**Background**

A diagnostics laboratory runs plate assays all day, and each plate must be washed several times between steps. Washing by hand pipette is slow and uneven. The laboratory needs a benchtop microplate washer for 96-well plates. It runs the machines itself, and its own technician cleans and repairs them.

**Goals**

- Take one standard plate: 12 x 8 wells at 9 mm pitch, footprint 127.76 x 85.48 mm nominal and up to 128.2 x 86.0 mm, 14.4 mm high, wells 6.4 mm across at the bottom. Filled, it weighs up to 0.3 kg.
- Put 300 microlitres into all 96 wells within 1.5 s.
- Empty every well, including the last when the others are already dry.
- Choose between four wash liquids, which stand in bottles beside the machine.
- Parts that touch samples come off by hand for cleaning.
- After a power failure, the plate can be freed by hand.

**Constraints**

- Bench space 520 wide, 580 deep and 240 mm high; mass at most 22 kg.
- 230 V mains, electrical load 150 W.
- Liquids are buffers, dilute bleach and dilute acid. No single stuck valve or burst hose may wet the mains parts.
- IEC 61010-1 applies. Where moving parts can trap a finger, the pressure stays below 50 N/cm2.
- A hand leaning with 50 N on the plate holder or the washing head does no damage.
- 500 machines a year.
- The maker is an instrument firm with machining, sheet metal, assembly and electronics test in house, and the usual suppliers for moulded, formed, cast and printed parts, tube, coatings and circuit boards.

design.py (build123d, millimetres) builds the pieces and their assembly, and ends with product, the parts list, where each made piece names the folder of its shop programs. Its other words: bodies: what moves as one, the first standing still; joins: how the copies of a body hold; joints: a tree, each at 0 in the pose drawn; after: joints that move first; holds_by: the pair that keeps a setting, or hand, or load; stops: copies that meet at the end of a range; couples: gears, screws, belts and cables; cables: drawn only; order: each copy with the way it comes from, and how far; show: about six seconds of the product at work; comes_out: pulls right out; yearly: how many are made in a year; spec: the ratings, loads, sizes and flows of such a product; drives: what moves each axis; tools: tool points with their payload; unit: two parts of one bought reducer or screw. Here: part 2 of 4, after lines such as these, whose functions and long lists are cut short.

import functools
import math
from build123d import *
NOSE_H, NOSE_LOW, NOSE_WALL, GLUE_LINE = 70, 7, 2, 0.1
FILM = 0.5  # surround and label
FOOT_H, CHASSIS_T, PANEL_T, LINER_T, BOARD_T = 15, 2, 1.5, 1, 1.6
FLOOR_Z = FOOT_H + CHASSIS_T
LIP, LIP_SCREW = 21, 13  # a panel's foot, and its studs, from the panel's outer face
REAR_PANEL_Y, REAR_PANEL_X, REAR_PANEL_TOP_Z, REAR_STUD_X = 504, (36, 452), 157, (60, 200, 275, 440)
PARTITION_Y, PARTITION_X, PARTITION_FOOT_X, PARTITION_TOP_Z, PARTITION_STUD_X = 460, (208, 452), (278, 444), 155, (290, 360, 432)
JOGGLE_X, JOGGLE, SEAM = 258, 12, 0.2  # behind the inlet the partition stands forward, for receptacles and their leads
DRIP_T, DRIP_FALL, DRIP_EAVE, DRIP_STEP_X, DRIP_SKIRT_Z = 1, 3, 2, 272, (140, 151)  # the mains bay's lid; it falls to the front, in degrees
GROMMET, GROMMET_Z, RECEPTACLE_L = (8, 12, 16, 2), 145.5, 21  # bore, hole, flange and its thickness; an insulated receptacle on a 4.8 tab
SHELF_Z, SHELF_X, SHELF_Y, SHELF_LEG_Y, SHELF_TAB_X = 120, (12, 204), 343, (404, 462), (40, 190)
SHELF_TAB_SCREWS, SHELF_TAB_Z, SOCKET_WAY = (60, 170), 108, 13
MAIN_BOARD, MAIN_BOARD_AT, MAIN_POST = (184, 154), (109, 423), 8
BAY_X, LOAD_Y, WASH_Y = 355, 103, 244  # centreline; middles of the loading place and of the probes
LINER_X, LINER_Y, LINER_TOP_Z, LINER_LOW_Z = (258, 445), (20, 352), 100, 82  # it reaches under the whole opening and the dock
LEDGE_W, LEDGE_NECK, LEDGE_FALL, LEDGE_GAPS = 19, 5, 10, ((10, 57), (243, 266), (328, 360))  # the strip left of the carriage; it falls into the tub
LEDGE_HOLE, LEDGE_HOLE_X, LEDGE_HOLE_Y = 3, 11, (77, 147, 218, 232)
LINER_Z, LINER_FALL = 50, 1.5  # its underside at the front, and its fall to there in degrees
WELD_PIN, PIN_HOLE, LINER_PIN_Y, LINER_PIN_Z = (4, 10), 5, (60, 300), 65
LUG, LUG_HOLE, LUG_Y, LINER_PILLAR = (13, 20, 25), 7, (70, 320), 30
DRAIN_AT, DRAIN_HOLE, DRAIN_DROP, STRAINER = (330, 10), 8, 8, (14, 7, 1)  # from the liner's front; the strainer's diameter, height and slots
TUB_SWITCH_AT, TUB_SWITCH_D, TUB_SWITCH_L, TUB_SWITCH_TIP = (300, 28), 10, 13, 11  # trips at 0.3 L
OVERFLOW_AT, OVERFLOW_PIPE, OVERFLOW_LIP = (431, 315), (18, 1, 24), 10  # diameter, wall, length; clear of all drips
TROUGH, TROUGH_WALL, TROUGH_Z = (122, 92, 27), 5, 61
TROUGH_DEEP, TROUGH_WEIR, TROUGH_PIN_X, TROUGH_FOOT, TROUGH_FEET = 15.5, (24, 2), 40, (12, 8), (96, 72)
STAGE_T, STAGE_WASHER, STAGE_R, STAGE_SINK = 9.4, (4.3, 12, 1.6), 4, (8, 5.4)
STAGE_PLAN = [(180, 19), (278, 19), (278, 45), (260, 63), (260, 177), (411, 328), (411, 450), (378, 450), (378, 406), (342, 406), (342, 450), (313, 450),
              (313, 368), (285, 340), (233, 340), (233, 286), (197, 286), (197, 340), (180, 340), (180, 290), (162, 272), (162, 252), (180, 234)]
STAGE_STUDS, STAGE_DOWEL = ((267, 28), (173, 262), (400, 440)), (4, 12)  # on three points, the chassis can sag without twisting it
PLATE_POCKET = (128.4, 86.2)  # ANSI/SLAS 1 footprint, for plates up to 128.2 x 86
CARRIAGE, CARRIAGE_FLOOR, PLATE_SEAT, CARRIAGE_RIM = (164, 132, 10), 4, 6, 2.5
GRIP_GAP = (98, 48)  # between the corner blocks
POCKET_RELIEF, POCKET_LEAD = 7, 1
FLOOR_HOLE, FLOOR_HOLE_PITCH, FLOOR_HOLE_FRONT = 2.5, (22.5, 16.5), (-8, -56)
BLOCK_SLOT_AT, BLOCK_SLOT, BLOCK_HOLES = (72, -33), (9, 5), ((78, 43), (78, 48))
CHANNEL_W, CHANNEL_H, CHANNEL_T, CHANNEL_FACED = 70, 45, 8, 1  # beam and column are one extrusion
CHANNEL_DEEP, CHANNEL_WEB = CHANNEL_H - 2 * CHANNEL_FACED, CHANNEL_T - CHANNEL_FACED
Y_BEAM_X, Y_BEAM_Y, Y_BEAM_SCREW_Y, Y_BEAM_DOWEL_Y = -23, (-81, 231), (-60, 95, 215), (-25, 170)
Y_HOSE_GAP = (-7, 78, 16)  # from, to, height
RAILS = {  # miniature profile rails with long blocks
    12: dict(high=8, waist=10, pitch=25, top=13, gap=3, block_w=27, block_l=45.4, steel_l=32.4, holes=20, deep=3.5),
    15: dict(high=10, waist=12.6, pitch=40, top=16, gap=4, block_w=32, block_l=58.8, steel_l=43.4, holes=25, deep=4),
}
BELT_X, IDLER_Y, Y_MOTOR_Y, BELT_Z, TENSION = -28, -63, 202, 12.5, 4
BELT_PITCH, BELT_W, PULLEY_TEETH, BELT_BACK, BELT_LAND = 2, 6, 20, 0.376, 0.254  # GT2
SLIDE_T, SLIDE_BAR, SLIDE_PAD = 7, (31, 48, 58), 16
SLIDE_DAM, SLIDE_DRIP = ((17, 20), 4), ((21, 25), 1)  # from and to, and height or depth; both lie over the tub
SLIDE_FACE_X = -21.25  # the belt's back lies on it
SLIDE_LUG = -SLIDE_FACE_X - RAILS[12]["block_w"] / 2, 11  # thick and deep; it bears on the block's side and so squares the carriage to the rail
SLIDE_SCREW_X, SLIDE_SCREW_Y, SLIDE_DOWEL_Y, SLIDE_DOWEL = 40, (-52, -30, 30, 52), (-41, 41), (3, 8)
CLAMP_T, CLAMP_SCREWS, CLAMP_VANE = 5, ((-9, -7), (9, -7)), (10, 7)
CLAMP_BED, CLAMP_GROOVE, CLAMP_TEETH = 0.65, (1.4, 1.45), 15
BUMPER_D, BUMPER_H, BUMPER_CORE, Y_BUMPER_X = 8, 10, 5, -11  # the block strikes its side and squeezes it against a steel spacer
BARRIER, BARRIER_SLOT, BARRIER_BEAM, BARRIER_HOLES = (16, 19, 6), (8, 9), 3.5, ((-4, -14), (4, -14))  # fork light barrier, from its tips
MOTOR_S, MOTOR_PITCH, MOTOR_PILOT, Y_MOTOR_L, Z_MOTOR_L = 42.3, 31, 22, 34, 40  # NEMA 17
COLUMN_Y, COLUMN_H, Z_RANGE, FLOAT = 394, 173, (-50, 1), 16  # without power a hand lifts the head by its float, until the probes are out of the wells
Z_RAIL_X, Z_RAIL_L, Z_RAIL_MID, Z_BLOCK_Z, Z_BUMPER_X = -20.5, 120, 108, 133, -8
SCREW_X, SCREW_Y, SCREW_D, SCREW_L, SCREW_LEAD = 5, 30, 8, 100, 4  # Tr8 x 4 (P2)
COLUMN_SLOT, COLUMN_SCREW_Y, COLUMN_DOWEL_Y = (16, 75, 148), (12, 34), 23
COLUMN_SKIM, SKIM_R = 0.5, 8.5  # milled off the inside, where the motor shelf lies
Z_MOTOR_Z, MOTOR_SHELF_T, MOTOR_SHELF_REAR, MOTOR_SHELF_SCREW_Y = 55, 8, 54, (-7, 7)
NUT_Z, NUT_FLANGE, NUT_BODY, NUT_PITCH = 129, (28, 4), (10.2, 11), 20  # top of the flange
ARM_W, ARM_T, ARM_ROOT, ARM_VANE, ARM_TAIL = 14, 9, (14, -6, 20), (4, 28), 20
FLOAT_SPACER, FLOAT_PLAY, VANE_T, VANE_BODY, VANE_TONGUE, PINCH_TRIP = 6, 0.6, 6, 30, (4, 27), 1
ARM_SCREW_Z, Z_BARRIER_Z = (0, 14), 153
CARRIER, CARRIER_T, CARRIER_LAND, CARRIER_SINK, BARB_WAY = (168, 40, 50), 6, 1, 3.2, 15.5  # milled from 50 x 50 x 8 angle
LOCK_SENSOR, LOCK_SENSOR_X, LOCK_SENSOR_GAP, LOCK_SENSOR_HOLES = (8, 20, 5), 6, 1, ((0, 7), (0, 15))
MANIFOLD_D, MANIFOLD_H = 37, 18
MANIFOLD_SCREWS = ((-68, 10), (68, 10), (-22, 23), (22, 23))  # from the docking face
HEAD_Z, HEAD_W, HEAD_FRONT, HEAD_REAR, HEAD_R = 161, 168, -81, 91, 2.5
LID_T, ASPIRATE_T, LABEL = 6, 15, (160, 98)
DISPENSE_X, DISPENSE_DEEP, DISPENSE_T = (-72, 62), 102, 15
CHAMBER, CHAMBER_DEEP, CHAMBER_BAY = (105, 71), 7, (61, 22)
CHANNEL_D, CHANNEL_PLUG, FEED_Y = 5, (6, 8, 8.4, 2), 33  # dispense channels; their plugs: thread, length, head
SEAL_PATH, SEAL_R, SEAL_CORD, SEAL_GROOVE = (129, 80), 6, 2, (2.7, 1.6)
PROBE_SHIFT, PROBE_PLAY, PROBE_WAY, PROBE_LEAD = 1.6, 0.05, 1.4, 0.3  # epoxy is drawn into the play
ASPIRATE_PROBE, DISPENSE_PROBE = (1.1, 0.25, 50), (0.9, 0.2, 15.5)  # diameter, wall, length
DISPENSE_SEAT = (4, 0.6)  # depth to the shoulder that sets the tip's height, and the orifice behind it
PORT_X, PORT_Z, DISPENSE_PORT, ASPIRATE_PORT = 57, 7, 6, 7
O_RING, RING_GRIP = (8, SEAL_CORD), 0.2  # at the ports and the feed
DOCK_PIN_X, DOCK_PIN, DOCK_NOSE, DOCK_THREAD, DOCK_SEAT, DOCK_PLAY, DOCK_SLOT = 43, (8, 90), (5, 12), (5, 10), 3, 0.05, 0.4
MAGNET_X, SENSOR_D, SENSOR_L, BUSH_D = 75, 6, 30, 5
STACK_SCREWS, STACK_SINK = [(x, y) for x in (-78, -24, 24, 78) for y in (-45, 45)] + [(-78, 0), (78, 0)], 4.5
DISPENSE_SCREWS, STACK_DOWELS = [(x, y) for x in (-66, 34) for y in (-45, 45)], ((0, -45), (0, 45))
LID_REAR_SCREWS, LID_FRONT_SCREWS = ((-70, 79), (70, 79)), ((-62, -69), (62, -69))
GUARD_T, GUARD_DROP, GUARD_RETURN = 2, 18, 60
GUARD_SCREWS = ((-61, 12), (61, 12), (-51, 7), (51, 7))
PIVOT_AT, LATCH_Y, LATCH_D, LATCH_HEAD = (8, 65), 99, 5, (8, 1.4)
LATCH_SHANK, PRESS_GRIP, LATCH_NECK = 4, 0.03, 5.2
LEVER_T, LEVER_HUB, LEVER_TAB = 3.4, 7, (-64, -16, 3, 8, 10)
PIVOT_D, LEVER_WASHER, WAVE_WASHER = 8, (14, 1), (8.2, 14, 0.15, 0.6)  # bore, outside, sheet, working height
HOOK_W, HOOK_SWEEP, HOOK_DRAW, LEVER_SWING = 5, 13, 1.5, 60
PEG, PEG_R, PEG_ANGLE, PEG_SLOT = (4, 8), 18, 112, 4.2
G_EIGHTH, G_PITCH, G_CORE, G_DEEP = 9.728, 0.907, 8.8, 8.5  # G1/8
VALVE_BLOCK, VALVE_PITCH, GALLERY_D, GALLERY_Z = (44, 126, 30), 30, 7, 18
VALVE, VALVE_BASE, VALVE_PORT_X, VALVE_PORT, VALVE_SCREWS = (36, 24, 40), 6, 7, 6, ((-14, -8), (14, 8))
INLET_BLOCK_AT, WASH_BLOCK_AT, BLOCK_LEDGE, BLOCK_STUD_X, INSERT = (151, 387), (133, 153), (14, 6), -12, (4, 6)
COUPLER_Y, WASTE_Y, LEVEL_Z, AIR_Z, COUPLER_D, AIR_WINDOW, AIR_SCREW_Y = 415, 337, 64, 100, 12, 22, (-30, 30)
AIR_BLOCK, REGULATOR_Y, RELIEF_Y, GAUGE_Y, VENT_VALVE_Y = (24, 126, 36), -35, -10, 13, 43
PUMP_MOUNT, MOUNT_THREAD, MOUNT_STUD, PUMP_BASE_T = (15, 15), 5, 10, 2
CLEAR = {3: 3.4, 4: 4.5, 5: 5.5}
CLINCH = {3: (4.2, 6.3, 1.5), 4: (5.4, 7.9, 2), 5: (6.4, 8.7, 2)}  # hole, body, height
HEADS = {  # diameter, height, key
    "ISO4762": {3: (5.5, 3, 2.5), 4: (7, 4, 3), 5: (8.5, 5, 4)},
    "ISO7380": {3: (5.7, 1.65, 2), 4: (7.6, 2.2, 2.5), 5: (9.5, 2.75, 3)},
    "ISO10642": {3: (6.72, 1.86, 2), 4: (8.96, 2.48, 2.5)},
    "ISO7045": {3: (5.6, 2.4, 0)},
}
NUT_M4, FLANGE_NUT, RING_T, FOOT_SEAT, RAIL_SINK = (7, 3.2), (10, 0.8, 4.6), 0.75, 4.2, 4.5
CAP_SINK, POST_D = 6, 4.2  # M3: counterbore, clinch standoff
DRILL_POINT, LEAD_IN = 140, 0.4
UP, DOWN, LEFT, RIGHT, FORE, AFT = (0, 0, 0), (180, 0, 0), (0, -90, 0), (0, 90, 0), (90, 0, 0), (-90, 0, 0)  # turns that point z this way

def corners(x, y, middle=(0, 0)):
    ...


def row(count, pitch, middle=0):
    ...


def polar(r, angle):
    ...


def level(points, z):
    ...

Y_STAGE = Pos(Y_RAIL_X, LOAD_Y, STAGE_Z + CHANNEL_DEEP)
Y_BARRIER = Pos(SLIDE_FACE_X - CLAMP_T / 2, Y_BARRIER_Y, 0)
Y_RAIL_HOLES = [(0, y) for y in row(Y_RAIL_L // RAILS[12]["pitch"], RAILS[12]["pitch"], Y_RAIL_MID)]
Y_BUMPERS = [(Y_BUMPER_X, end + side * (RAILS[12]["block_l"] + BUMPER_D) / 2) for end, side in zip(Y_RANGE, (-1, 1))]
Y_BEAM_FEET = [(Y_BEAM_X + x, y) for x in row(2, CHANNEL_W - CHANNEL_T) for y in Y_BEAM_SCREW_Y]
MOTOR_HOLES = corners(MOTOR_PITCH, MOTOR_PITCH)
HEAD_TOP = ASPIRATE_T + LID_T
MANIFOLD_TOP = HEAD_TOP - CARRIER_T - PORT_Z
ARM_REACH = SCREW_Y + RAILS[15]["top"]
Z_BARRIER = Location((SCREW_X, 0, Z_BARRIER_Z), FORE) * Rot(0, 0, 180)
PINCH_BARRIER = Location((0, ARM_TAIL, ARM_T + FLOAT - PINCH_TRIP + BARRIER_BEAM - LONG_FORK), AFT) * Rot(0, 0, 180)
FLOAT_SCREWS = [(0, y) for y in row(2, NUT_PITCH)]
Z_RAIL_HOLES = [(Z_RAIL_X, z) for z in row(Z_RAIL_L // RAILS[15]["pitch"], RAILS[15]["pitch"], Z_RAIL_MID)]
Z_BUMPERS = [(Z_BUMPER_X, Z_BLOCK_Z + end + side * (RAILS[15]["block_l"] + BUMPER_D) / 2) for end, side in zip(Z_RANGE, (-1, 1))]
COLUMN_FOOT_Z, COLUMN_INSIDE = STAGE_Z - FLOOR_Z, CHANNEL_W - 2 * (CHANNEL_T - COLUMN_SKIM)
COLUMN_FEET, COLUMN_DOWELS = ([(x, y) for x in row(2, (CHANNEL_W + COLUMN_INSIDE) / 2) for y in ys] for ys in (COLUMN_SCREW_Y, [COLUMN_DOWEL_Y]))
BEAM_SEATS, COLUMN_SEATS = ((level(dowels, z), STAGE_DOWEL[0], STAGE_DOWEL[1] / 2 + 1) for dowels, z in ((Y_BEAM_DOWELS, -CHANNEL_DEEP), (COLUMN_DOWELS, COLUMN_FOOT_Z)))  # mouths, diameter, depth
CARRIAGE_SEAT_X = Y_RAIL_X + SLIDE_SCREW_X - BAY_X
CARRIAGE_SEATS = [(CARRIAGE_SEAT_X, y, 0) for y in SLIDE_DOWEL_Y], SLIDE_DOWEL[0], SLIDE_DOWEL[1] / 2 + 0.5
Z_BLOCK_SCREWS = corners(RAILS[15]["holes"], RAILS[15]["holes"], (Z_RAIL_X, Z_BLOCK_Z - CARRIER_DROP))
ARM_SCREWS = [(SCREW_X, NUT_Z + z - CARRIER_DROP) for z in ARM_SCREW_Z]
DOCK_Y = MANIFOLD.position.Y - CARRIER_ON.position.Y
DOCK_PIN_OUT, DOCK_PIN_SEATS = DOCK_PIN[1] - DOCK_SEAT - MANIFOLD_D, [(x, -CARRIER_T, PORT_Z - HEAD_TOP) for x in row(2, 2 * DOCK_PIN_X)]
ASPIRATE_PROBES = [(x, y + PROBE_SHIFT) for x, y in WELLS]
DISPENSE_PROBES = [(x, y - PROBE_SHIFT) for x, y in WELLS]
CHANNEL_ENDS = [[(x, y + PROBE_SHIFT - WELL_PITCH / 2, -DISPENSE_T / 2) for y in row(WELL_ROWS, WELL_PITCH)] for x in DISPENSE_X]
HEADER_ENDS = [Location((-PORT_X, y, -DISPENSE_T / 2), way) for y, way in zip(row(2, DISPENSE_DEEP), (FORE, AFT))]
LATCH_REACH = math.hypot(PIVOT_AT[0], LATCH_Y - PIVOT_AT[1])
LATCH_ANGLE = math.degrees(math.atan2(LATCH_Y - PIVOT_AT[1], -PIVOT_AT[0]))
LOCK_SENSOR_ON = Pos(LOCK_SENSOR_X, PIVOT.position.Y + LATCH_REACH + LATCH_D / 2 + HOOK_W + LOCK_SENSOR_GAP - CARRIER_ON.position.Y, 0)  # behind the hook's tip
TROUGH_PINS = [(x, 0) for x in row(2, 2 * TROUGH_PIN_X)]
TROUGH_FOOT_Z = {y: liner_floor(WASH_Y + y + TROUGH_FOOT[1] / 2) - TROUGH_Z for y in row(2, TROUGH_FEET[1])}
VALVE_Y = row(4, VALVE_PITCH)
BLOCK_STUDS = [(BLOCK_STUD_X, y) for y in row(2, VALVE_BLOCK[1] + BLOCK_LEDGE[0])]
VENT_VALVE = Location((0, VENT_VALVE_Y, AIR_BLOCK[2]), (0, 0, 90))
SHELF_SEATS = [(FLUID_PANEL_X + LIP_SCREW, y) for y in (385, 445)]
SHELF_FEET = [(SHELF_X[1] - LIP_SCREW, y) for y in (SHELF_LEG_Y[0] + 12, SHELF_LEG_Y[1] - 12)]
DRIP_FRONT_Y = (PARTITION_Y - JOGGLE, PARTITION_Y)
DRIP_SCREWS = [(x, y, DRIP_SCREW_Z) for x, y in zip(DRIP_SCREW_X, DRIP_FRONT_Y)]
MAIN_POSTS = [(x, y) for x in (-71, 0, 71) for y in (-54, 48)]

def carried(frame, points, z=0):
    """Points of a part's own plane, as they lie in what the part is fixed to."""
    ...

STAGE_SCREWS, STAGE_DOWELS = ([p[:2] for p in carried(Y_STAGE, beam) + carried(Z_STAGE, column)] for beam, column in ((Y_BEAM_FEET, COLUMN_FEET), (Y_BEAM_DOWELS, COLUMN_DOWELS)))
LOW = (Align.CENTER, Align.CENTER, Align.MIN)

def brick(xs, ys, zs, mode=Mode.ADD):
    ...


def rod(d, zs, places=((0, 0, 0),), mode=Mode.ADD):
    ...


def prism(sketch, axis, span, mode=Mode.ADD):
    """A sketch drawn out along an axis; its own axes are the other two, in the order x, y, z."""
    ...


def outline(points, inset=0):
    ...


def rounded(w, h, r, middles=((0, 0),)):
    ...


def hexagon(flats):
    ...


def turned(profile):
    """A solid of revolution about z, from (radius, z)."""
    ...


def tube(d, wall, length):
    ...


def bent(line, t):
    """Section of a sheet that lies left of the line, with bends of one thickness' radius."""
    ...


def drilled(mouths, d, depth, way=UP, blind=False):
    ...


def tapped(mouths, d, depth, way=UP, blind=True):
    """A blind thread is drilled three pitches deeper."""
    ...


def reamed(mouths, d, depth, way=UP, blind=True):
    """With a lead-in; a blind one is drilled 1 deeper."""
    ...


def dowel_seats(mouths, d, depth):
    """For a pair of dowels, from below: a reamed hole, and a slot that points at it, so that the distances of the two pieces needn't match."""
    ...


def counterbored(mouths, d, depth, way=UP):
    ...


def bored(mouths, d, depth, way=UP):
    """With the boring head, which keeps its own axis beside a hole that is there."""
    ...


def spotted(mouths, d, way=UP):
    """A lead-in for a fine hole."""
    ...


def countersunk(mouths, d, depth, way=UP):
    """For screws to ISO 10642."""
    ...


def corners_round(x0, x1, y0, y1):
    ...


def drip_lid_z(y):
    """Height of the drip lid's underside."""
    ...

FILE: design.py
def make_drip_lid():
    """Roofs the mains bay and laps over its walls: what a burst hose throws, or the hood's vents let in, runs down outside the partition."""
    rear, (front_z, rear_z), relief = REAR_PANEL_Y + SEAM, DRIP_SKIRT_Z, 1.5 * DRIP_T
    spans = (PARTITION_X[0] - DRIP_EAVE, DRIP_STEP_X), (DRIP_STEP_X, PARTITION_X[1] + DRIP_EAVE)
    with BuildPart() as lid:
        for front, xs in zip(DRIP_FRONT_Y, spans):
            prism(bent([(front, front_z), (front, drip_lid_z(front)), (rear, drip_lid_z(rear)), (rear, rear_z)], DRIP_T), "x", xs)
        with Locations(Location((DRIP_STEP_X, PARTITION_Y + relief, drip_lid_z(PARTITION_Y + relief)), (DRIP_FALL, 0, 0))):  # relief, over the partition's top edge
            Box(relief, JOGGLE, 2 * LIP, align=(Align.MIN, Align.MAX, Align.CENTER), mode=Mode.SUBTRACT)
        drilled([(x, y - DRIP_T, z) for x, y, z in DRIP_SCREWS], CLEAR[4], DRIP_T, FORE)
    return lid.part


def make_shelf():
    """Holds the main board above the wet parts."""
    top, right, rear = SHELF_Z + PANEL_T, SHELF_X[1], REAR_PANEL_Y - PANEL_T
    with BuildPart() as shelf:
        brick((SHELF_X[0], right - 5), (SHELF_Y, rear - 5), (SHELF_Z, top))
        prism(bent([(right - LIP, FLOOR_Z), (right, FLOOR_Z), (right, top), (right - LIP, top)], PANEL_T), "y", SHELF_LEG_Y)
        prism(bent([(rear, SHELF_TAB_Z - 7), (rear, top), (rear - LIP, top)], PANEL_T), "x", SHELF_TAB_X)
        drilled(carried(Pos(*MAIN_BOARD_AT, top), MAIN_POSTS), POST_D, PANEL_T)
        drilled(level(SHELF_SEATS, top), CLEAR[4], PANEL_T)
        drilled(level(SHELF_FEET, FLOOR_Z + PANEL_T), CLEAR[4], PANEL_T)
        drilled(level(SHELF_FEET, top), SOCKET_WAY, PANEL_T)  # to the nuts on its foot
        drilled([(x, rear, SHELF_TAB_Z) for x in SHELF_TAB_SCREWS], CLINCH[4][0], PANEL_T, AFT)
    return shelf.part


def liner_ledge(start, length):
    """Folded in from the liner's left wall, which makes it a splash guard; about the wall's outside at the rim. start: the machine's y of its front end."""
    tip_x, tip_z = polar(LEDGE_W, -LEDGE_FALL)
    with BuildPart() as ledge:
        prism(bent([(tip_x, tip_z), (0, 0), (0, -3 * LINER_T)], LINER_T), "y", (0, length))
        top = Plane(Rot(0, LEDGE_FALL, 0))
        for ys in LEDGE_GAPS:
            extrude(top * rounded(LEDGE_W, ys[1] - ys[0], 2, [(LEDGE_NECK + LEDGE_W / 2, sum(ys) / 2 - start)]), amount=-LINER_T, mode=Mode.SUBTRACT)
        drilled([top.location * Pos(LEDGE_HOLE_X, y - start) for y in LEDGE_HOLE_Y], LEDGE_HOLE, LINER_T)
    return ledge.part


def make_bay_liner():
    """A folded tub, about its front bottom edge. The left wall is low, for the slide to reach over, and stands 14 above the overflow's lip."""
    # Its four corners are TIG welded tight; they are drawn as bent, without the beads
    (x0, x1), length, bend, gap = LINER_X, LINER_Y[1] - LINER_Y[0], 3 * LINER_T, LINER_T + 0.2
    high, low, fall = LINER_TOP_Z - LINER_Z, LINER_LOW_Z - LINER_Z - bend, (length - 2 * gap) * math.tan(math.radians(LINER_FALL))
    ledge = liner_ledge(LINER_Y[0], math.hypot(length - 2 * gap, fall))
    with BuildPart() as liner:
        prism(bent([(x0, 2 * bend), (x0, 0), (x1, 0), (x1, 2 * bend)], LINER_T), "y", (bend, length - bend))
        prism(bent([(0, 2 * bend), (0, 0), (length, 0), (length, 2 * bend)], LINER_T), "x", (x0 + bend, x1 - bend))
        for x, top in ((x0, low), (x1 - LINER_T, high)):  # the walls run on into the corners, and their rims lie level
            prism(outline([(gap, bend), (length - gap, bend), (length - gap, top - fall), (gap, top)]), "x", (x, x + LINER_T))
        for y, top in ((0, high), (length - LINER_T, high - fall)):
            brick((x0 + gap, x1 - gap), (y, y + LINER_T), (bend, top))
        add(ledge.moved(Location((x0, gap, low), (-LINER_FALL, 0, 0)) * Pos(0, 0, bend)))
        for place, d in ((DRAIN_AT, DRAIN_HOLE), (TUB_SWITCH_AT, TUB_SWITCH_D + SEAM), (OVERFLOW_AT, OVERFLOW_PIPE[0] + SEAM)):
            drilled(level([place], LINER_T), d, LINER_T)
    return liner.part


def make_overflow_pipe():
    """Welded into the liner's floor. If drain and level switch both fail, the full 1.6 L/min leave over its lip at 4.4 of head, and run out under the machine."""
    return tube(*OVERFLOW_PIPE)


def make_liner_lug():
    """Spot welded to the liner's right wall."""
    reach, w, h = LUG
    with BuildPart() as lug:
        prism(bent([(0, h), (0, 0), (reach, 0)], LINER_T), "y", row(2, w))
        drilled([(LUG_HOLE, 0, LINER_T)], CLEAR[4], LINER_T)
    return lug.part


# ================================================================ trough
def make_trough():
    """The probes are primed and soaked in it and suck it down to 0.5; too much runs over the weir. It lifts off two pins, to be rinsed."""
    w, d, h = TROUGH
    with BuildPart() as trough:
        prism(rounded(w, d, 6), "z", (0, h))
        prism(rounded(w - 2 * TROUGH_WALL, d - 2 * TROUGH_WALL, 6.5), "z", (h - TROUGH_DEEP, h), Mode.SUBTRACT)
        brick(row(2, TROUGH_WEIR[0]), (0, d), (h - TROUGH_WEIR[1], h), Mode.SUBTRACT)
        for y, z in TROUGH_FOOT_Z.items():  # it stands level on the sloping floor, which drains between its feet
            prism(rounded(*TROUGH_FOOT, 2, [(x, y) for x in row(2, TROUGH_FEET[0])]), "z", (z, 0))
        drilled(level(TROUGH_PINS, 0), PIN_HOLE, WELD_PIN[1] - 3, DOWN, blind=True)
    return trough.part


# ================================================================ stage plate
def make_stage_plate():
    """Beam and column are dowelled to its milled top; both encoders hang in its notches."""
    with BuildPart() as plate:
        with BuildSketch() as plan:
            Polygon(*STAGE_PLAN, align=None)
            fillet(plan.vertices(), STAGE_R)
        extrude(amount=-STAGE_T)
        drilled(level([*STAGE_STUDS, *STAGE_SCREWS], 0), CLEAR[4], STAGE_T)
        counterbored(level(STAGE_SCREWS, -STAGE_T), *STAGE_SINK, DOWN)
        reamed(level(STAGE_DOWELS, 0), STAGE_DOWEL[0], STAGE_DOWEL[1] / 2)
    return plate.part


# ================================================================ Y stage
def channel_section():
    """The extrusion as sold: the web's outside lies on 0, the legs hang down."""
    with BuildSketch() as section:
        Rectangle(CHANNEL_W, CHANNEL_H, align=(Align.CENTER, Align.MAX))
        with Locations((0, -CHANNEL_T)):
            Rectangle(CHANNEL_W - 2 * CHANNEL_T, CHANNEL_H, align=(Align.CENTER, Align.MAX), mode=Mode.SUBTRACT)
    return section.sketch


def make_y_beam():
    with BuildPart() as beam:
        prism(channel_section().moved(Pos(Y_BEAM_X, CHANNEL_FACED)), "y", Y_BEAM_Y)
        brick((-CHANNEL_W, 6), Y_BEAM_Y, (0, CHANNEL_FACED), Mode.SUBTRACT)  # leaves a shoulder for the rail
        brick((-CHANNEL_W, CHANNEL_W), Y_BEAM_Y, (-CHANNEL_H, -CHANNEL_DEEP), Mode.SUBTRACT)  # the legs are faced
        brick((-CHANNEL_W, CHANNEL_W), Y_HOSE_GAP[:2], (-CHANNEL_DEEP, Y_HOSE_GAP[2] - CHANNEL_DEEP), Mode.SUBTRACT)
        with BuildSketch(), Locations((BELT_X, Y_MOTOR_Y)):  # the motor slides to tension the belt
            SlotCenterToCenter(TENSION, MOTOR_PILOT + 0.1, rotation=90)
            with Locations(*MOTOR_HOLES):
                SlotCenterToCenter(TENSION, CLEAR[3], rotation=90)
        extrude(amount=-CHANNEL_WEB, mode=Mode.SUBTRACT)
        tapped(level(Y_RAIL_HOLES + Y_BUMPERS, 0) + carried(Y_BARRIER, BARRIER_HOLES), 3, CHANNEL_WEB, blind=False)
        tapped([(BELT_X, IDLER_Y, 0)], 5, CHANNEL_WEB, blind=False)
        tapped(level(Y_BEAM_FEET, -CHANNEL_DEEP), 4, 10, DOWN)
        dowel_seats(*BEAM_SEATS)
        pin_z = LINER_PIN_Z + (PIN_HOLE - WELD_PIN[0]) / 2 - Y_STAGE.position.Z
        drilled([(Y_BEAM_X + CHANNEL_W / 2, y - LOAD_Y, pin_z) for y in LINER_PIN_Y], PIN_HOLE, CHANNEL_T, RIGHT, blind=True)  # the liner's pins lie in them
    return beam.part


def make_y_slide():
    """Reaches from the rail's block over the liner's wall to the carriage, and down to the belt. A dam above and a groove below drop spills into the tub."""
    inner, outer, half = SLIDE_BAR
    with BuildPart() as slide:
        with BuildSketch() as plan:
            Polygon((outer, -half), (outer, half), (inner, half), (inner, SLIDE_PAD), (SLIDE_FACE_X, SLIDE_PAD),
                    (SLIDE_FACE_X, -SLIDE_PAD), (inner, -SLIDE_PAD), (inner, -half), align=None)
            fillet([v for v in plan.vertices() if v.X == inner and abs(v.Y) == SLIDE_PAD], 5.5)
            fillet([v for v in plan.vertices() if abs(v.Y) == half], 2)
        extrude(amount=SLIDE_T)
        brick((SLIDE_FACE_X, SLIDE_FACE_X + SLIDE_LUG[0]), (-SLIDE_PAD, SLIDE_PAD), (-SLIDE_LUG[1], 0))
        brick(SLIDE_DAM[0], (-SLIDE_PAD, SLIDE_PAD), (SLIDE_T, SLIDE_T + SLIDE_DAM[1]))
        brick(SLIDE_DRIP[0], (-SLIDE_PAD, SLIDE_PAD), (0, SLIDE_DRIP[1]), Mode.SUBTRACT)
        for mouths, way in ((level(corners(RAILS[12]["holes"], RAILS[12]["holes"]), SLIDE_T), UP), ([(SLIDE_SCREW_X, y, 0) for y in SLIDE_SCREW_Y], DOWN)):
            drilled(mouths, CLEAR[3], SLIDE_T, way)
            counterbored(mouths, CAP_SINK, 4 if way == UP else 3.5, way)
        reamed([(SLIDE_SCREW_X, y, SLIDE_T) for y in SLIDE_DOWEL_Y], SLIDE_DOWEL[0], SLIDE_DOWEL[1] / 2)
        tapped([(SLIDE_FACE_X, y, z + BELT_Z - RAILS[12]["top"]) for y, z in CLAMP_SCREWS], 3, SLIDE_LUG[0], LEFT, blind=False)
    return slide.part


def make_belt_clamp():
    """Grips the belt's teeth; its vane breaks the home barrier's beam. x along the belt, z towards the slide."""
    low, high = RAILS[12]["top"] - SLIDE_LUG[1] - BELT_Z, RAILS[12]["top"] + SLIDE_T - BELT_Z
    tip, ledge = -SLIDE_PAD - CLAMP_VANE[0], low + CLAMP_VANE[1]
    with BuildPart() as clamp:
        with BuildSketch() as plan:
            Polygon((tip, low), (SLIDE_PAD, low), (SLIDE_PAD, high), (-SLIDE_PAD, high), (-SLIDE_PAD, ledge), (tip, ledge), align=None)
            fillet(plan.vertices().sort_by_distance((-SLIDE_PAD, ledge))[0], 3.2)
        extrude(amount=-CLAMP_T)
        brick((tip, SLIDE_PAD), row(2, BELT_W + 0.6), (-CLAMP_BED, 0), Mode.SUBTRACT)
        with BuildSketch(), GridLocations(BELT_PITCH, 1, CLAMP_TEETH, 1):
            SlotCenterToCenter(BELT_W, CLAMP_GROOVE[0], rotation=90)
        extrude(amount=-CLAMP_GROOVE[1], mode=Mode.SUBTRACT)
        drilled(level(CLAMP_SCREWS, 0), CLEAR[3], CLAMP_T)
    return clamp.part


def make_carriage():
    w, d, h = CARRIAGE
    (gap_x, gap_y), (pocket_x, pocket_y) = ((a / 2, b / 2) for a, b in (GRIP_GAP, PLATE_POCKET))
    rim_x, rim_y = w / 2 - CARRIAGE_RIM, d / 2 - CARRIAGE_RIM
    with BuildPart() as carriage:
        prism(rounded(w, d, 2), "z", (0, h))
        with BuildSketch(Plane.XY.offset(PLATE_SEAT)):  # leaves four corner blocks
            Rectangle(*PLATE_POCKET)
            Rectangle(GRIP_GAP[0], d)
            Rectangle(w, GRIP_GAP[1])
        extrude(amount=h, mode=Mode.SUBTRACT)
        counterbored(level(corners(*PLATE_POCKET), h), POCKET_RELIEF, h - PLATE_SEAT)
        with BuildSketch(Plane.XY.offset(h - POCKET_LEAD)):  # guides the plate in
            Rectangle(*PLATE_POCKET)
        extrude(amount=POCKET_LEAD, taper=-45, mode=Mode.SUBTRACT)
        quarter = [(rim_x, gap_y), (pocket_x, gap_y), (gap_x, pocket_y), (gap_x, rim_y)]
        half = quarter + [(-x, y) for x, y in quarter[::-1]]
        with BuildSketch(Plane.XY.offset(CARRIAGE_FLOOR)) as basin:  # leaves a ledge under each corner of the plate
            Polygon(*half, *[(-x, -y) for x, y in half], align=None)
            fillet([v for v in basin.vertices() if abs(v.X) == rim_x or abs(v.Y) == rim_y], 5.2)
        extrude(amount=PLATE_SEAT - CARRIAGE_FLOOR, mode=Mode.SUBTRACT)
        xs, ys = (row(5, pitch) for pitch in FLOOR_HOLE_PITCH)
        drilled(level([(x, y) for y in ys for x in xs if x in xs[::4] or y in ys[::4]] + [FLOOR_HOLE_FRONT], CARRIAGE_FLOOR), FLOOR_HOLE, CARRIAGE_FLOOR)
        drilled(level(BLOCK_HOLES, h), FLOOR_HOLE, h)
        with BuildSketch(Plane.XY.offset(CARRIAGE_FLOOR)), Locations(BLOCK_SLOT_AT):
            SlotOverall(*BLOCK_SLOT, rotation=90)
        extrude(amount=h, mode=Mode.SUBTRACT)
        tapped([(CARRIAGE_SEAT_X, y, 0) for y in SLIDE_SCREW_Y], 3, 5.5, DOWN)
        dowel_seats(*CARRIAGE_SEATS)
    return carriage.part


# ================================================================ Z stage
def make_z_column():
    with BuildPart() as column:
        prism(channel_section().moved(Location((0, -CHANNEL_FACED), 180)), "z", (COLUMN_FOOT_Z, COLUMN_H))
        brick((Z_RAIL_X - 7.5, CHANNEL_W), (-CHANNEL_FACED, 0), (0, COLUMN_H), Mode.SUBTRACT)  # leaves a shoulder for the rail
        w, low, high = COLUMN_SLOT
        prism(rounded(w, high - low, 3.2, [(SCREW_X, (low + high) / 2)]), "y", (0, CHANNEL_WEB), Mode.SUBTRACT)  # for the lift arm
        prism(rounded(COLUMN_INSIDE, 2 * (Z_MOTOR_Z + MOTOR_SHELF_T + SKIM_R), SKIM_R), "y", (CHANNEL_WEB - COLUMN_SKIM, CHANNEL_H), Mode.SUBTRACT)  # seat of the motor shelf
        tapped([(x, 0, z) for x, z in Z_RAIL_HOLES + Z_BUMPERS] + carried(Z_BARRIER, BARRIER_HOLES), 3, CHANNEL_WEB, FORE, blind=False)
        for side, way in ((-1, LEFT), (1, RIGHT)):
            drilled([(side * CHANNEL_W / 2, SCREW_Y + y, Z_MOTOR_Z + MOTOR_SHELF_T / 2) for y in MOTOR_SHELF_SCREW_Y], CLEAR[3], CHANNEL_T, way)
        tapped(level(COLUMN_FEET, COLUMN_FOOT_Z), 4, 10, DOWN)
        dowel_seats(*COLUMN_SEATS)
    return column.part


def make_motor_shelf():
    """Lies against the three milled faces inside the column; about the screw's axis."""
    half, front = COLUMN_INSIDE / 2 - 0.05, CHANNEL_WEB - COLUMN_SKIM
    with BuildPart() as shelf:
        prism(rounded(2 * half, MOTOR_SHELF_REAR - front, 1, [(-SCREW_X, (MOTOR_SHELF_REAR + front) / 2 - SCREW_Y)]), "z", (0, MOTOR_SHELF_T))
        rod(MOTOR_PILOT + 0.1, (0, MOTOR_SHELF_T), mode=Mode.SUBTRACT)
        chamfer(shelf.edges().filter_by(GeomType.CIRCLE).group_by(Axis.Z)[0].sort_by(SortBy.RADIUS)[-1], LEAD_IN)
        drilled(level(MOTOR_HOLES, MOTOR_SHELF_T), CLEAR[3], MOTOR_SHELF_T)
        counterbored(level(MOTOR_HOLES, MOTOR_SHELF_T), CAP_SINK, 3.5)
        for side, way in ((-1, LEFT), (1, RIGHT)):
            tapped([(side * half - SCREW_X, y, MOTOR_SHELF_T / 2) for y in MOTOR_SHELF_SCREW_Y], 3, 9.5, way)
    return shelf.part

def make_z_carrier():
    """About the top edge of its seat on the rail's block. The manifold lies in its milled corner, so the head is level as machined."""
    w, d, h = CARRIER
    port_z, back = PORT_Z - HEAD_TOP, CARRIER_T + CARRIER_LAND
    screws = [(x, -CARRIER_T, z) for x, z in Z_BLOCK_SCREWS + ARM_SCREWS]
    with BuildPart() as carrier:
        prism(outline([(CARRIER_LAND, 0), (-d, 0), (-d, -CARRIER_T), (-CARRIER_T, -CARRIER_T), (-CARRIER_T, -h), (CARRIER_LAND, -h)]), "x", row(2, w))
        brick((Z_RAIL_X - RAILS[15]["block_w"] / 2, SCREW_X + ARM_W / 2), (0, CARRIER_LAND), (-h, 0), Mode.SUBTRACT)  # one side bears on the block, the other on the arm
        drilled(screws, CLEAR[3], CARRIER_T, FORE)
        counterbored(screws, CAP_SINK, CARRIER_SINK, FORE)
        drilled(DOCK_PIN_SEATS, CLEAR[5], back, FORE)
        counterbored(DOCK_PIN_SEATS, DOCK_PIN[0] + DOCK_PLAY, DOCK_SEAT, FORE)
        drilled([(x, CARRIER_LAND, port_z) for x in row(2, 2 * PORT_X)], BARB_WAY, back, AFT)
        drilled([(MAGNET_X, CARRIER_LAND, port_z)], BUSH_D, back, AFT)  # for the head sensor's lead
        countersunk([(x, DOCK_Y + y, 0) for x, y in MANIFOLD_SCREWS], CLEAR[4], CARRIER_T)  # no head stands up under the hood's lip
        tapped(carried(LOCK_SENSOR_ON, LOCK_SENSOR_HOLES), 3, CARRIER_T, blind=False)
        reamed([(0, DOCK_Y + LATCH_Y - HEAD_REAR, 0)], LATCH_SHANK, CARRIER_T, blind=False)
    return carrier.part


def make_lift_arm():
    """Lies loose on the nut's flange; about the screw's axis. Its vane breaks the home barrier's beam."""
    root, (root_l, root_low, root_high) = -ARM_REACH, ARM_ROOT
    with BuildPart() as arm:
        prism(outline([(root, root_low), (root + root_l, root_low), (root + root_l, 0), (ARM_TAIL, 0), (ARM_TAIL, ARM_T),
                       (root + root_l, ARM_T), (root + root_l, root_high), (root, root_high)]), "x", row(2, ARM_W))
        brick(row(2, ARM_VANE[0]), (root + root_l - ARM_VANE[0], root + root_l), (root_high, ARM_VANE[1]))
        drilled([(0, 0, ARM_T)], NUT_BODY[0] + FLOAT_PLAY, ARM_T)
        drilled(level(FLOAT_SCREWS, ARM_T), FLOAT_SPACER + FLOAT_PLAY, ARM_T)
        tapped(carried(PINCH_BARRIER, BARRIER_HOLES), 3, 5, AFT)
        tapped([(0, root, z) for z in ARM_SCREW_Z], 3, 8.5, FORE)
    return arm.part


def make_pinch_vane():
    """Rides on the nut, above the arm. Light means clear: its tongue darkens the beam once the head is held up, and for all of the float."""
    (tongue, tip), side, end = (VANE_TONGUE[0] / 2, VANE_TONGUE[1]), ARM_W / 2, VANE_BODY / 2
    with BuildPart() as vane:
        with BuildSketch() as plan:
            Polygon((-side, -end), (side, -end), (side, end), (tongue, end), (tongue, tip), (-tongue, tip), (-tongue, end), (-side, end), align=None)
            fillet([v for v in plan.vertices() if abs(v.Y) == end], 2.2)
        extrude(amount=VANE_T)
        brick((-tongue, tongue), (ARM_TAIL, tip), (0, FLOAT))
        drilled([(0, 0, VANE_T)], SCREW_D + 2, VANE_T)
        drilled(level(FLOAT_SCREWS, VANE_T), CLEAR[3], VANE_T)
    return vane.part


def make_docking_manifold():
    """About the middle of its docking face, at the height of the ports."""
    ports = row(2, 2 * PORT_X)
    with BuildPart() as manifold:
        prism(rounded(CARRIER[0], MANIFOLD_D, 1, [(0, MANIFOLD_D / 2)]), "z", (MANIFOLD_TOP - MANIFOLD_H, MANIFOLD_TOP))
        drilled([(x, 0, 0) for x in ports], ASPIRATE_PORT, MANIFOLD_D, FORE)
        counterbored([(x, 0, 0) for x in ports], O_RING[0] + 2 * O_RING[1] - RING_GRIP, SEAL_GROOVE[1], FORE)
        tapped([(x, MANIFOLD_D, 0) for x in ports], G_EIGHTH, G_DEEP, AFT)
        reamed([(x, 0, 0) for x in row(2, 2 * DOCK_PIN_X)], DOCK_PIN[0], MANIFOLD_D, FORE, blind=False)
        drilled([(MAGNET_X, 0, 0)], SENSOR_D + GLUE_LINE, MANIFOLD_D, FORE)
        tapped(level(MANIFOLD_SCREWS, MANIFOLD_TOP), 4, 11.5)
    return manifold.part


def make_docking_pin():
    """Ground; about its tapped end. The long nose finds its hole in a head that is offered askew."""
    (d, length), (nose_d, nose_l) = DOCK_PIN, DOCK_NOSE
    with BuildPart() as pin:
        with BuildSketch(Plane.XZ):
            Polygon((0, 0), (d / 2 - LEAD_IN, 0), (d / 2, LEAD_IN), (d / 2, length - nose_l), (nose_d / 2, length), (0, length), align=None)
        revolve(axis=Axis.Z)
        tapped([(0, 0, 0)], *DOCK_THREAD, DOWN)
    return pin.part


def latch_pin_profile():
    shank, neck, (head, head_t) = (LATCH_SHANK + PRESS_GRIP) / 2, LATCH_D / 2, LATCH_HEAD
    top = LATCH_NECK + head_t
    return [(shank - LEAD_IN, 0.5 - CARRIER_T), (shank, 1.5 - CARRIER_T), (shank, 0), (neck, 0), (neck, LATCH_NECK), (head / 2, LATCH_NECK), (head / 2, top - 0.3), (head / 2 - 0.3, top)]


def make_latch_pin():
    """Bronze, so that the hook doesn't gall on it; greased. Its shank is knurled."""
    profile = latch_pin_profile()
    with BuildPart() as pin:
        with BuildSketch(Plane.XZ):
            Polygon((0, profile[0][1]), *profile, (0, profile[-1][1]), align=None)
        revolve(axis=Axis.Z)
    return pin.part


# ================================================================ head
def head_plan():
    return rounded(HEAD_W, HEAD_REAR - HEAD_FRONT, HEAD_R, [(0, (HEAD_REAR + HEAD_FRONT) / 2)])


def seal_groove():
    w = SEAL_GROOVE[0]
    with BuildSketch() as groove:
        RectangleRounded(SEAL_PATH[0] + w, SEAL_PATH[1] + w, SEAL_R + w / 2)
        RectangleRounded(SEAL_PATH[0] - w, SEAL_PATH[1] - w, SEAL_R - w / 2, mode=Mode.SUBTRACT)
    return groove.sketch


def make_head_lid():
    with BuildPart() as lid:
        prism(head_plan(), "z", (0, LID_T))
        tapped(level(STACK_SCREWS, LID_T), 3, LID_T, blind=False)  # screwed from below, so the label stays on
        countersunk(level(LID_FRONT_SCREWS, LID_T), CLEAR[3], LID_T)
        drilled(level(LID_REAR_SCREWS, LID_T), CLEAR[3], LID_T)
        reamed([(*PIVOT_AT, LID_T)], PIVOT_D, LID_T, blind=False)
        with BuildSketch(Plane.XY.offset(LID_T)):  # the lever's peg runs in it
            with BuildLine(mode=Mode.PRIVATE):
                path = CenterArc(PIVOT_AT, PEG_R, PEG_ANGLE, LEVER_SWING)
            SlotArc(path, PEG_SLOT)
        extrude(amount=-LID_T, mode=Mode.SUBTRACT)
    return lid.part


def make_aspirate_plate():
    floor, (bay_x, bay_y), rear = ASPIRATE_T - CHAMBER_DEEP, CHAMBER_BAY, CHAMBER[1] / 2
    dock = DOCK_PIN[0] + DOCK_PLAY, DOCK_PIN_OUT + 0.5, AFT
    with BuildPart() as plate:
        prism(head_plan(), "z", (0, ASPIRATE_T))
        with BuildSketch(Plane.XY.offset(floor)) as chamber:
            Polygon((-CHAMBER[0] / 2, -rear), (CHAMBER[0] / 2, -rear), (CHAMBER[0] / 2, bay_y), (bay_x, bay_y), (bay_x, rear), (-CHAMBER[0] / 2, rear), align=None)
            fillet(chamber.vertices(), 3.2)
        extrude(amount=CHAMBER_DEEP, mode=Mode.SUBTRACT)
        prism(seal_groove(), "z", (ASPIRATE_T - SEAL_GROOVE[1], ASPIRATE_T), Mode.SUBTRACT)
        drilled([(PORT_X, HEAD_REAR, PORT_Z)], ASPIRATE_PORT, HEAD_REAR - bay_y - 3, AFT, blind=True)  # breaks through the floor of the chamber's bay
        drilled([(-PORT_X, HEAD_REAR, PORT_Z)], DISPENSE_PORT, HEAD_REAR - FEED_Y + 3, AFT, blind=True)
        drilled([(-PORT_X, FEED_Y, 0)], DISPENSE_PORT - 1, PORT_Z, DOWN, blind=True)  # down to the dispense plate's header
        reamed([(x, HEAD_REAR, PORT_Z) for x in (-DOCK_PIN_X, DOCK_PIN_X - DOCK_SLOT / 2)], *dock)
        bored([(DOCK_PIN_X + DOCK_SLOT / 2, HEAD_REAR, PORT_Z)], *dock)  # makes the second hole a slot, so that the pins can't bind
        counterbored([(MAGNET_X, HEAD_REAR, PORT_Z)], SENSOR_D + GLUE_LINE, 3.2, AFT)
        drilled(level(STACK_SCREWS, ASPIRATE_T), CLEAR[3], ASPIRATE_T)
        counterbored(level(STACK_SCREWS, 0), CAP_SINK, STACK_SINK, DOWN)
        tapped(level(DISPENSE_SCREWS, 0), 3, 11, DOWN)
        tapped(level(LID_REAR_SCREWS + LID_FRONT_SCREWS, ASPIRATE_T), 3, 8)
        tapped([(*PIVOT_AT, ASPIRATE_T)], 6, ASPIRATE_T, blind=False)
        tapped([(x, HEAD_FRONT, z) for x, z in GUARD_SCREWS], 3, 7, FORE)
        reamed(level(STACK_DOWELS, 0), 3, 6, DOWN)
        spotted(level(ASPIRATE_PROBES, 0), ASPIRATE_PROBE[0] + 2 * PROBE_LEAD, DOWN)
        drilled(level(ASPIRATE_PROBES, 0), round(ASPIRATE_PROBE[0] + PROBE_PLAY, 2), floor, DOWN)  # the tubes go through, and stand up in the chamber
    return plate.part


def make_dispense_plate():
    """A manifold of its own: a header feeds eight channels, and all are brushed through from plug to plug. It slides off over the aspirate probes."""
    width, t, (plug, plug_l) = DISPENSE_X[1] - DISPENSE_X[0], DISPENSE_T, CHANNEL_PLUG[:2]
    with BuildPart() as plate:
        prism(rounded(width, DISPENSE_DEEP, 4, [(sum(DISPENSE_X) / 2, 0)]), "z", (-t, 0))
        for ends, way in zip(CHANNEL_ENDS, (LEFT, RIGHT)):
            drilled(ends, CHANNEL_D, width / 2 + 1, way, blind=True)
            tapped(ends, plug, plug_l + 1.5, way)
        drilled(HEADER_ENDS, GALLERY_D, DISPENSE_DEEP / 2 + 1, blind=True)
        tapped(HEADER_ENDS, G_EIGHTH, G_DEEP)
        drilled([(-PORT_X, FEED_Y, 0)], DISPENSE_PORT, t / 2, blind=True)
        counterbored([(-PORT_X, FEED_Y, 0)], O_RING[0] + 2 * O_RING[1] - RING_GRIP, SEAL_GROOVE[1])
        drilled(level(DISPENSE_SCREWS, 0), CLEAR[3], t)
        drilled([(x, y, 0) for x, y in STACK_SCREWS if DISPENSE_X[0] < x < DISPENSE_X[1]], CAP_SINK + 0.5, t)  # the stack screws pass
        reamed(level(STACK_DOWELS, 0), 3, 5)
        spotted(level(ASPIRATE_PROBES, 0), PROBE_WAY + 2 * PROBE_LEAD)
        drilled(level(ASPIRATE_PROBES, 0), PROBE_WAY, t)  # free, through the ribs between the channels
        seats = level(DISPENSE_PROBES, -t)  # a lead-in, a seat with a flat shoulder for the tube, and an orifice into the channel
        spotted(seats, DISPENSE_PROBE[0] + 2 * PROBE_LEAD, DOWN)
        counterbored(seats, round(DISPENSE_PROBE[0] + PROBE_PLAY, 2), DISPENSE_SEAT[0], DOWN)
        drilled(seats, DISPENSE_SEAT[1], (t - CHANNEL_D) / 2 + 1, DOWN)
    return plate.part


def make_aspirate_probe():
    """Both ends are ground to length and deburred. The tips stand on a gauge plate while the epoxy cures."""
    return tube(*ASPIRATE_PROBE)


def make_dispense_probe():
    """Both ends are ground to length and deburred."""
    return tube(*DISPENSE_PROBE)


def make_probe_guard():
    x, front = HEAD_W / 2 + GUARD_T, HEAD_FRONT - GUARD_T
    with BuildPart() as guard:
        prism(bent([(-x, front + GUARD_RETURN), (-x, front), (x, front), (x, front + GUARD_RETURN)], GUARD_T), "z", (-GUARD_DROP, ASPIRATE_T + 2))
        drilled([(x, front, z) for x, z in GUARD_SCREWS], CLEAR[3], GUARD_T, FORE)
    return guard.part


def make_head_label():
    """A film that seals the lid's tapped holes."""
    with BuildPart() as label:
        prism(rounded(*LABEL, 2), "z", (0, FILM))
    return label.part


def make_lock_lever():
    """About its pivot, locked. The hook is a flat spiral that draws the head onto its O-rings and locks itself."""
    seat, tab_end, tab_start, tab_front, tab_rear, tab_h = LATCH_REACH + LATCH_D / 2, *LEVER_TAB
    outer, tip, heel = seat + HOOK_W, LATCH_ANGLE - HOOK_SWEEP, LATCH_ANGLE + HOOK_SWEEP
    pin_side = Vector(polar(LATCH_REACH, LATCH_ANGLE)) + Vector(polar(LATCH_D / 2, LATCH_ANGLE + 90))
    with BuildPart() as lever:
        with BuildSketch() as plan:
            with BuildLine():
                ThreePointArc(polar(LEVER_HUB, -100), polar(LEVER_HUB, -40), polar(LEVER_HUB, 20))
                Line(polar(LEVER_HUB, 20), polar(seat - LATCH_D, LATCH_ANGLE))
                ThreePointArc(polar(seat - LATCH_D, LATCH_ANGLE), pin_side, polar(seat, LATCH_ANGLE))
                ThreePointArc(polar(seat, LATCH_ANGLE), polar(seat + HOOK_DRAW * 0.3, (LATCH_ANGLE + tip) / 2), polar(seat + HOOK_DRAW, tip))
                Line(polar(seat + HOOK_DRAW, tip), polar(outer, tip))
                ThreePointArc(polar(outer, tip), polar(outer, LATCH_ANGLE), polar(outer, heel))
                Polyline(polar(outer, heel), (tab_start - 3, tab_rear), (tab_end, tab_rear), (tab_end, tab_front), (tab_start - 8, tab_front), (tab_start, -4), polar(LEVER_HUB, -100))
            make_face()
            fillet([plan.vertices().sort_by_distance(p)[0] for p in ((tab_start - 3, tab_rear), (tab_start - 8, tab_front), polar(outer, heel))], 4)
        extrude(amount=LEVER_T)
        brick((tab_end, tab_start), (tab_front, tab_rear), (0, tab_h))  # finger tab
        reamed([(0, 0, 0)], PIVOT_D + 0.05, LEVER_T, DOWN, blind=False)
        reamed([(*polar(PEG_R, PEG_ANGLE), 0)], PEG[0] - PRESS_GRIP, LEVER_T, DOWN, blind=False)
    return lever.part


# ================================================================ valve blocks
def valve_seat(place, depths):
    drilled(carried(place, VALVE_SCREWS), INSERT[0], INSERT[1] + 1.5, blind=True)
    for mouth, depth in zip(carried(place, [(-VALVE_PORT_X, 0), (VALVE_PORT_X, 0)]), depths):
        drilled([mouth], VALVE_PORT, depth, blind=True)


def valve_block(gallery_deep):
    """Each of four valves joins a port in the side to a gallery, drilled from the ends."""
    w, length, h = VALVE_BLOCK
    with BuildPart() as block:
        brick(row(2, w), row(2, length), (0, h))
        prism(rounded(w, length + 2 * BLOCK_LEDGE[0], 1), "z", (0, BLOCK_LEDGE[1]))
        for y in VALVE_Y:
            valve_seat(Pos(0, y, h), (h - GALLERY_Z, h - GALLERY_Z))
        sides = [(-w / 2, y, GALLERY_Z) for y in VALVE_Y]
        tapped(sides, G_EIGHTH, G_DEEP, LEFT)
        drilled(sides, GALLERY_D, w / 2 - VALVE_PORT_X + VALVE_PORT / 2, LEFT, blind=True)
        for y, way in ((-length / 2, FORE), (length / 2, AFT)):
            tapped([(VALVE_PORT_X, y, GALLERY_Z)], G_EIGHTH, G_DEEP, way)
            drilled([(VALVE_PORT_X, y, GALLERY_Z)], GALLERY_D, gallery_deep, way, blind=True)
        drilled(level(BLOCK_STUDS, BLOCK_LEDGE[1]), CLEAR[4], BLOCK_LEDGE[1])
    return block.part


def make_inlet_block():
    """One gallery joins all four inlet valves."""
    return valve_block(VALVE_BLOCK[1] / 2 + 1)


def make_wash_block():
    """Two galleries: purge and dispense on the liquid's, aspirate and drain on the waste pump's."""
    return valve_block((VALVE_BLOCK[1] - VALVE_PITCH + VALVE_PORT) / 2)


def make_air_block():
    """Its underside lies on the fluid panel, and the four air couplers seal on it through the panel's windows."""
    w, length, h = AIR_BLOCK
    with BuildPart() as block:
        prism(rounded(w, length, 1), "z", (0, h))
        for y, way in ((-length / 2, FORE), (length / 2, AFT)):
            tapped([(0, y, h / 2)], G_EIGHTH, G_DEEP, way)
            drilled([(0, y, h / 2)], GALLERY_D, length / 2 + 1, way, blind=True)
        for mouths, way in (([(0, y, 0) for y in VALVE_Y], DOWN), ([(0, y, h) for y in (REGULATOR_Y, RELIEF_Y, GAUGE_Y)], UP)):
            tapped(mouths, G_EIGHTH, G_DEEP, way)
            drilled(mouths, VALVE_PORT, h / 2, way, blind=True)
        valve_seat(VENT_VALVE, (h / 2, 6))
        drilled([(w / 2, VENT_VALVE_Y + VALVE_PORT_X, h - 4.5)], 3, w / 2, RIGHT, blind=True)  # the vent valve blows off here
        tapped([(0, y, 0) for y in AIR_SCREW_Y], 4, 9.5, DOWN)
    return block.part


# ================================================================ bought: fasteners and seals
SCREWS = {
    "Foot screw": ("ISO7380", 5, 10), "Base screw": ("ISO4762", 4, 12), "Cover screw": ("ISO7380", 4, 8), "Liner screw": ("ISO7380", 4, 8),
    "Shelf screw": ("ISO7380", 4, 8), "Shelf tab screw": ("ISO7380", 4, 8), "Air block screw": ("ISO7380", 4, 10), "Drip lid screw": ("ISO7380", 4, 8), "Inlet plate screw": ("ISO7380", 3, 6),
    "Valve screw": ("ISO4762", 3, 12), "Inlet screw": ("ISO10642", 3, 8), "Supply screw": ("ISO7045", 3, 4), "Board screw": ("ISO7045", 3, 6),
    "Pillar screw": ("ISO10642", 3, 8), "Bracket screw": ("ISO7045", 3, 5), "Screen screw": ("ISO7045", 3, 6), "Display board screw": ("ISO7045", 3, 6),
    "Y rail screw": ("ISO4762", 3, 8), "Y motor screw": ("ISO4762", 3, 10), "Idler screw": ("ISO4762", 5, 25), "Barrier screw": ("ISO4762", 3, 10),
    "Slide screw": ("ISO4762", 3, 6), "Clamp screw": ("ISO4762", 3, 10), "Carriage screw": ("ISO4762", 3, 8), "Bumper screw": ("ISO4762", 3, 16),
    "Z rail screw": ("ISO4762", 3, 10), "Z motor screw": ("ISO4762", 3, 8), "Motor shelf screw": ("ISO4762", 3, 16), "Float screw": ("ISO4762", 3, 35),
    "Carrier screw": ("ISO4762", 3, 6), "Arm screw": ("ISO4762", 3, 10), "Manifold screw": ("ISO10642", 4, 16), "Pin screw": ("ISO7380", 5, 12), "Sensor screw": ("ISO10642", 3, 10),
    "Stack screw": ("ISO4762", 3, 16), "Dispense screw": ("ISO4762", 3, 25), "Lid screw": ("ISO10642", 3, 12), "Lid button screw": ("ISO7380", 3, 12), "Guard screw": ("ISO7380", 3, 8),
}


def tip(d, z):
    """The chamfered end of a shank that points down."""
    return [(0, z), (0.38 * d, z), (d / 2, z + 0.12 * d)]


@functools.cache
def make_screw(standard, d, length):
    head, h, key = HEADS[standard][d]
    r = head / 2
    crown = {"ISO4762": [(d / 2, 0), (r, 0), (r, h - 0.3), (r - 0.3, h)],
             "ISO7380": [(d / 2, 0), (r, 0), (r, 0.15 * h), (0.82 * r, 0.58 * h), (0.45 * r, h)],
             "ISO7045": [(d / 2, 0), (r, 0), (r, 0.45 * h), (0.57 * r, h)],
             "ISO10642": [(d / 2, -h), (r, 0)]}[standard]
    top = crown[-1][1]
    with BuildPart() as screw:
        add(turned([*tip(d, -length), *crown, (0, top)]))
        if key:
            prism(hexagon(key), "z", (top - 0.55 * h, top), Mode.SUBTRACT)
        else:
            for sides in ((3, 0.7), (0.7, 3)):
                brick(*(row(2, side) for side in sides), (top - 1.4, top), Mode.SUBTRACT)
    return screw.part


def screw(name):
    return make_screw(*SCREWS[name])


def make_fan_screw():
    return turned([(0, -9.5), (0.5, -9.5), (2.4, -5.7), (2.4, 0), (4.55, 0), (4.55, 2.3), (3.05, 4), (0, 4)])


def make_shoulder_screw(d, length, thread, thread_l, head, head_h):
    with BuildPart() as pivot:
        add(turned([*tip(thread, -thread_l), (thread / 2, 0), (d / 2, 0), (d / 2, length), (head / 2, length), (head / 2, length + head_h - 0.3), (head / 2 - 0.3, length + head_h), (0, length + head_h)]))
        prism(hexagon(d / 2), "z", (length + head_h / 2, length + head_h), Mode.SUBTRACT)
    return pivot.part


def make_ring(bore, outside, length):
    return turned(corners_round(bore / 2, outside / 2, 0, length))


def make_nut(d, flats, h):
    with BuildPart() as nut:
        prism(hexagon(flats), "z", (0, h))
        add(turned([(d / 2, 0), (flats / 2, 0), (flats, 0.4 * h), (flats, 0.6 * h), (flats / 2, h), (d / 2, h)]), mode=Mode.INTERSECT)
    return nut.part


def make_lock_nut():
    """M4, with a nylon insert."""
    with BuildPart() as nut:
        add(make_nut(4, *NUT_M4))
        add(turned([(2, NUT_M4[1]), (3.3, NUT_M4[1]), (3.3, 4.5), (2.8, 5), (2, 5)]))
    return nut.part


def make_flange_nut():
    """M4."""
    flange, edge, h = FLANGE_NUT
    with BuildPart() as nut:
        add(make_nut(4, NUT_M4[0], h))
        add(turned([(2, 0), (flange / 2, 0), (flange / 2, edge), (NUT_M4[0] / 2, 2 * edge), (2, 2 * edge)]))
    return nut.part


def make_wave_washer():
    """Three waves, at its working height."""
    bore, outside, t, high = WAVE_WASHER
    rims = [Edge.make_spline([(*polar(d / 2, a), (high - t) / 2 * (1 + math.cos(math.radians(3 * a)))) for a in range(0, 360, 10)], periodic=True) for d in (bore, outside)]
    with BuildPart() as washer:
        extrude(Face.make_surface_from_curves(*rims), amount=t, dir=(0, 0, 1))
    return washer.part


def make_clinch_nut(d):
    shank, body, h = CLINCH[d]
    return turned([(d / 2, -0.9), (shank / 2, -0.9), (shank / 2, 0), (body / 2, 0), (body / 2, h), (d / 2, h)])


def make_pin(d, length):
    c = d / 10
    return turned([(0, 0), (d / 2 - c, 0), (d / 2, c), (d / 2, length - c), (d / 2 - c, length), (0, length)])


def make_weld_pin():
    """ISO 13918 UT: welded on without a hole or a mark on the far side."""
    d, length = WELD_PIN
    return turned([(0, 0), (2.75, 0), (2.75, 1), (d / 2, 1), (d / 2, length - 0.5), (d / 2 - 0.5, length), (0, length)])


def make_stud(length):
    return turned([(0, 0), (2, 0), (2, length - 0.5), (1.5, length), (0, length)])


def make_pillar(d, flats, length, deep):
    with BuildPart() as pillar:
        Cylinder(0.59 * flats, length, align=LOW)
        chamfer(pillar.edges().filter_by(GeomType.CIRCLE), 0.08 * flats)
        with BuildSketch():
            RegularPolygon(flats / 2, 6, major_radius=False, rotation=30)
        extrude(amount=length, mode=Mode.INTERSECT)
        for zs in ((0, deep), (length - deep, length)):
            rod(d, zs, mode=Mode.SUBTRACT)
    return pillar.part


def make_o_ring():
    with BuildPart() as ring:
        Torus(sum(O_RING) / 2, O_RING[1] / 2)
    return ring.part


def make_chamber_seal():
    """An O-ring as it lies in its groove."""
    with BuildPart() as seal:
        with BuildSketch(Plane.XZ), Locations((SEAL_PATH[0] / 2, 0)):
            Circle(SEAL_CORD / 2)
        sweep(path=rounded(*SEAL_PATH, SEAL_R).wire())
    return seal.part


def make_foot():
    return turned([(2.65, 0), (15, 0), (12.5, -FOOT_H), (5.5, -FOOT_H), (5.5, -FOOT_SEAT), (2.65, -FOOT_SEAT)])


def make_cable_bush():
    r, wall = (BUSH_D + RING_GRIP) / 2, CARRIER_T + CARRIER_LAND
    return turned([(1.4, -wall - 1.5), (2.2, -wall - 1.5), (3, -wall), (r, -wall), (r, 0), (4, 0), (4, 1), (1.4, 1)])


def make_grommet():
    """About the wall's outer face."""
    (bore, waist, rim), t = (d / 2 for d in GROMMET[:3]), GROMMET[3]
    return turned([(bore, t), (rim, t), (rim, 0), (waist, 0), (waist, -CHASSIS_T), (rim, -CHASSIS_T), (rim, -CHASSIS_T - t), (bore, -CHASSIS_T - t)])


def make_bumper():
    return make_ring(BUMPER_CORE, BUMPER_D, BUMPER_H)


def make_pump_mount():
    d, h = PUMP_MOUNT
    return turned([(0, MOUNT_THREAD), (2, MOUNT_THREAD), (2, 0), (d / 2, 0), (d / 2, h), (2, h), (2, h + MOUNT_STUD - 0.5), (1.5, h + MOUNT_STUD), (0, h + MOUNT_STUD)])


def make_ring_terminal():
    with BuildPart() as terminal:
        rod(8, (0, RING_T))
        brick((0, 9), (-1.6, 1.6), (0, RING_T))
        rod(4.3, (7, 17), [Location((0, 0, 1.65), RIGHT)])
        rod(4.3, (0, RING_T), mode=Mode.SUBTRACT)
    return terminal.part


# ================================================================ bought: motion
def rail_section(size, play=0):
    rail = RAILS[size]
    w, waist, h = size / 2 + play, rail["waist"] / 2 + play, rail["high"]
    side = [(w, 0), (w, 0.5 * h + play), (waist, 0.6 * h + play), (waist, 0.75 * h - play), (w, 0.85 * h - play), (w, h + play)]
    return outline(side + [(-x, z) for x, z in side[::-1]])
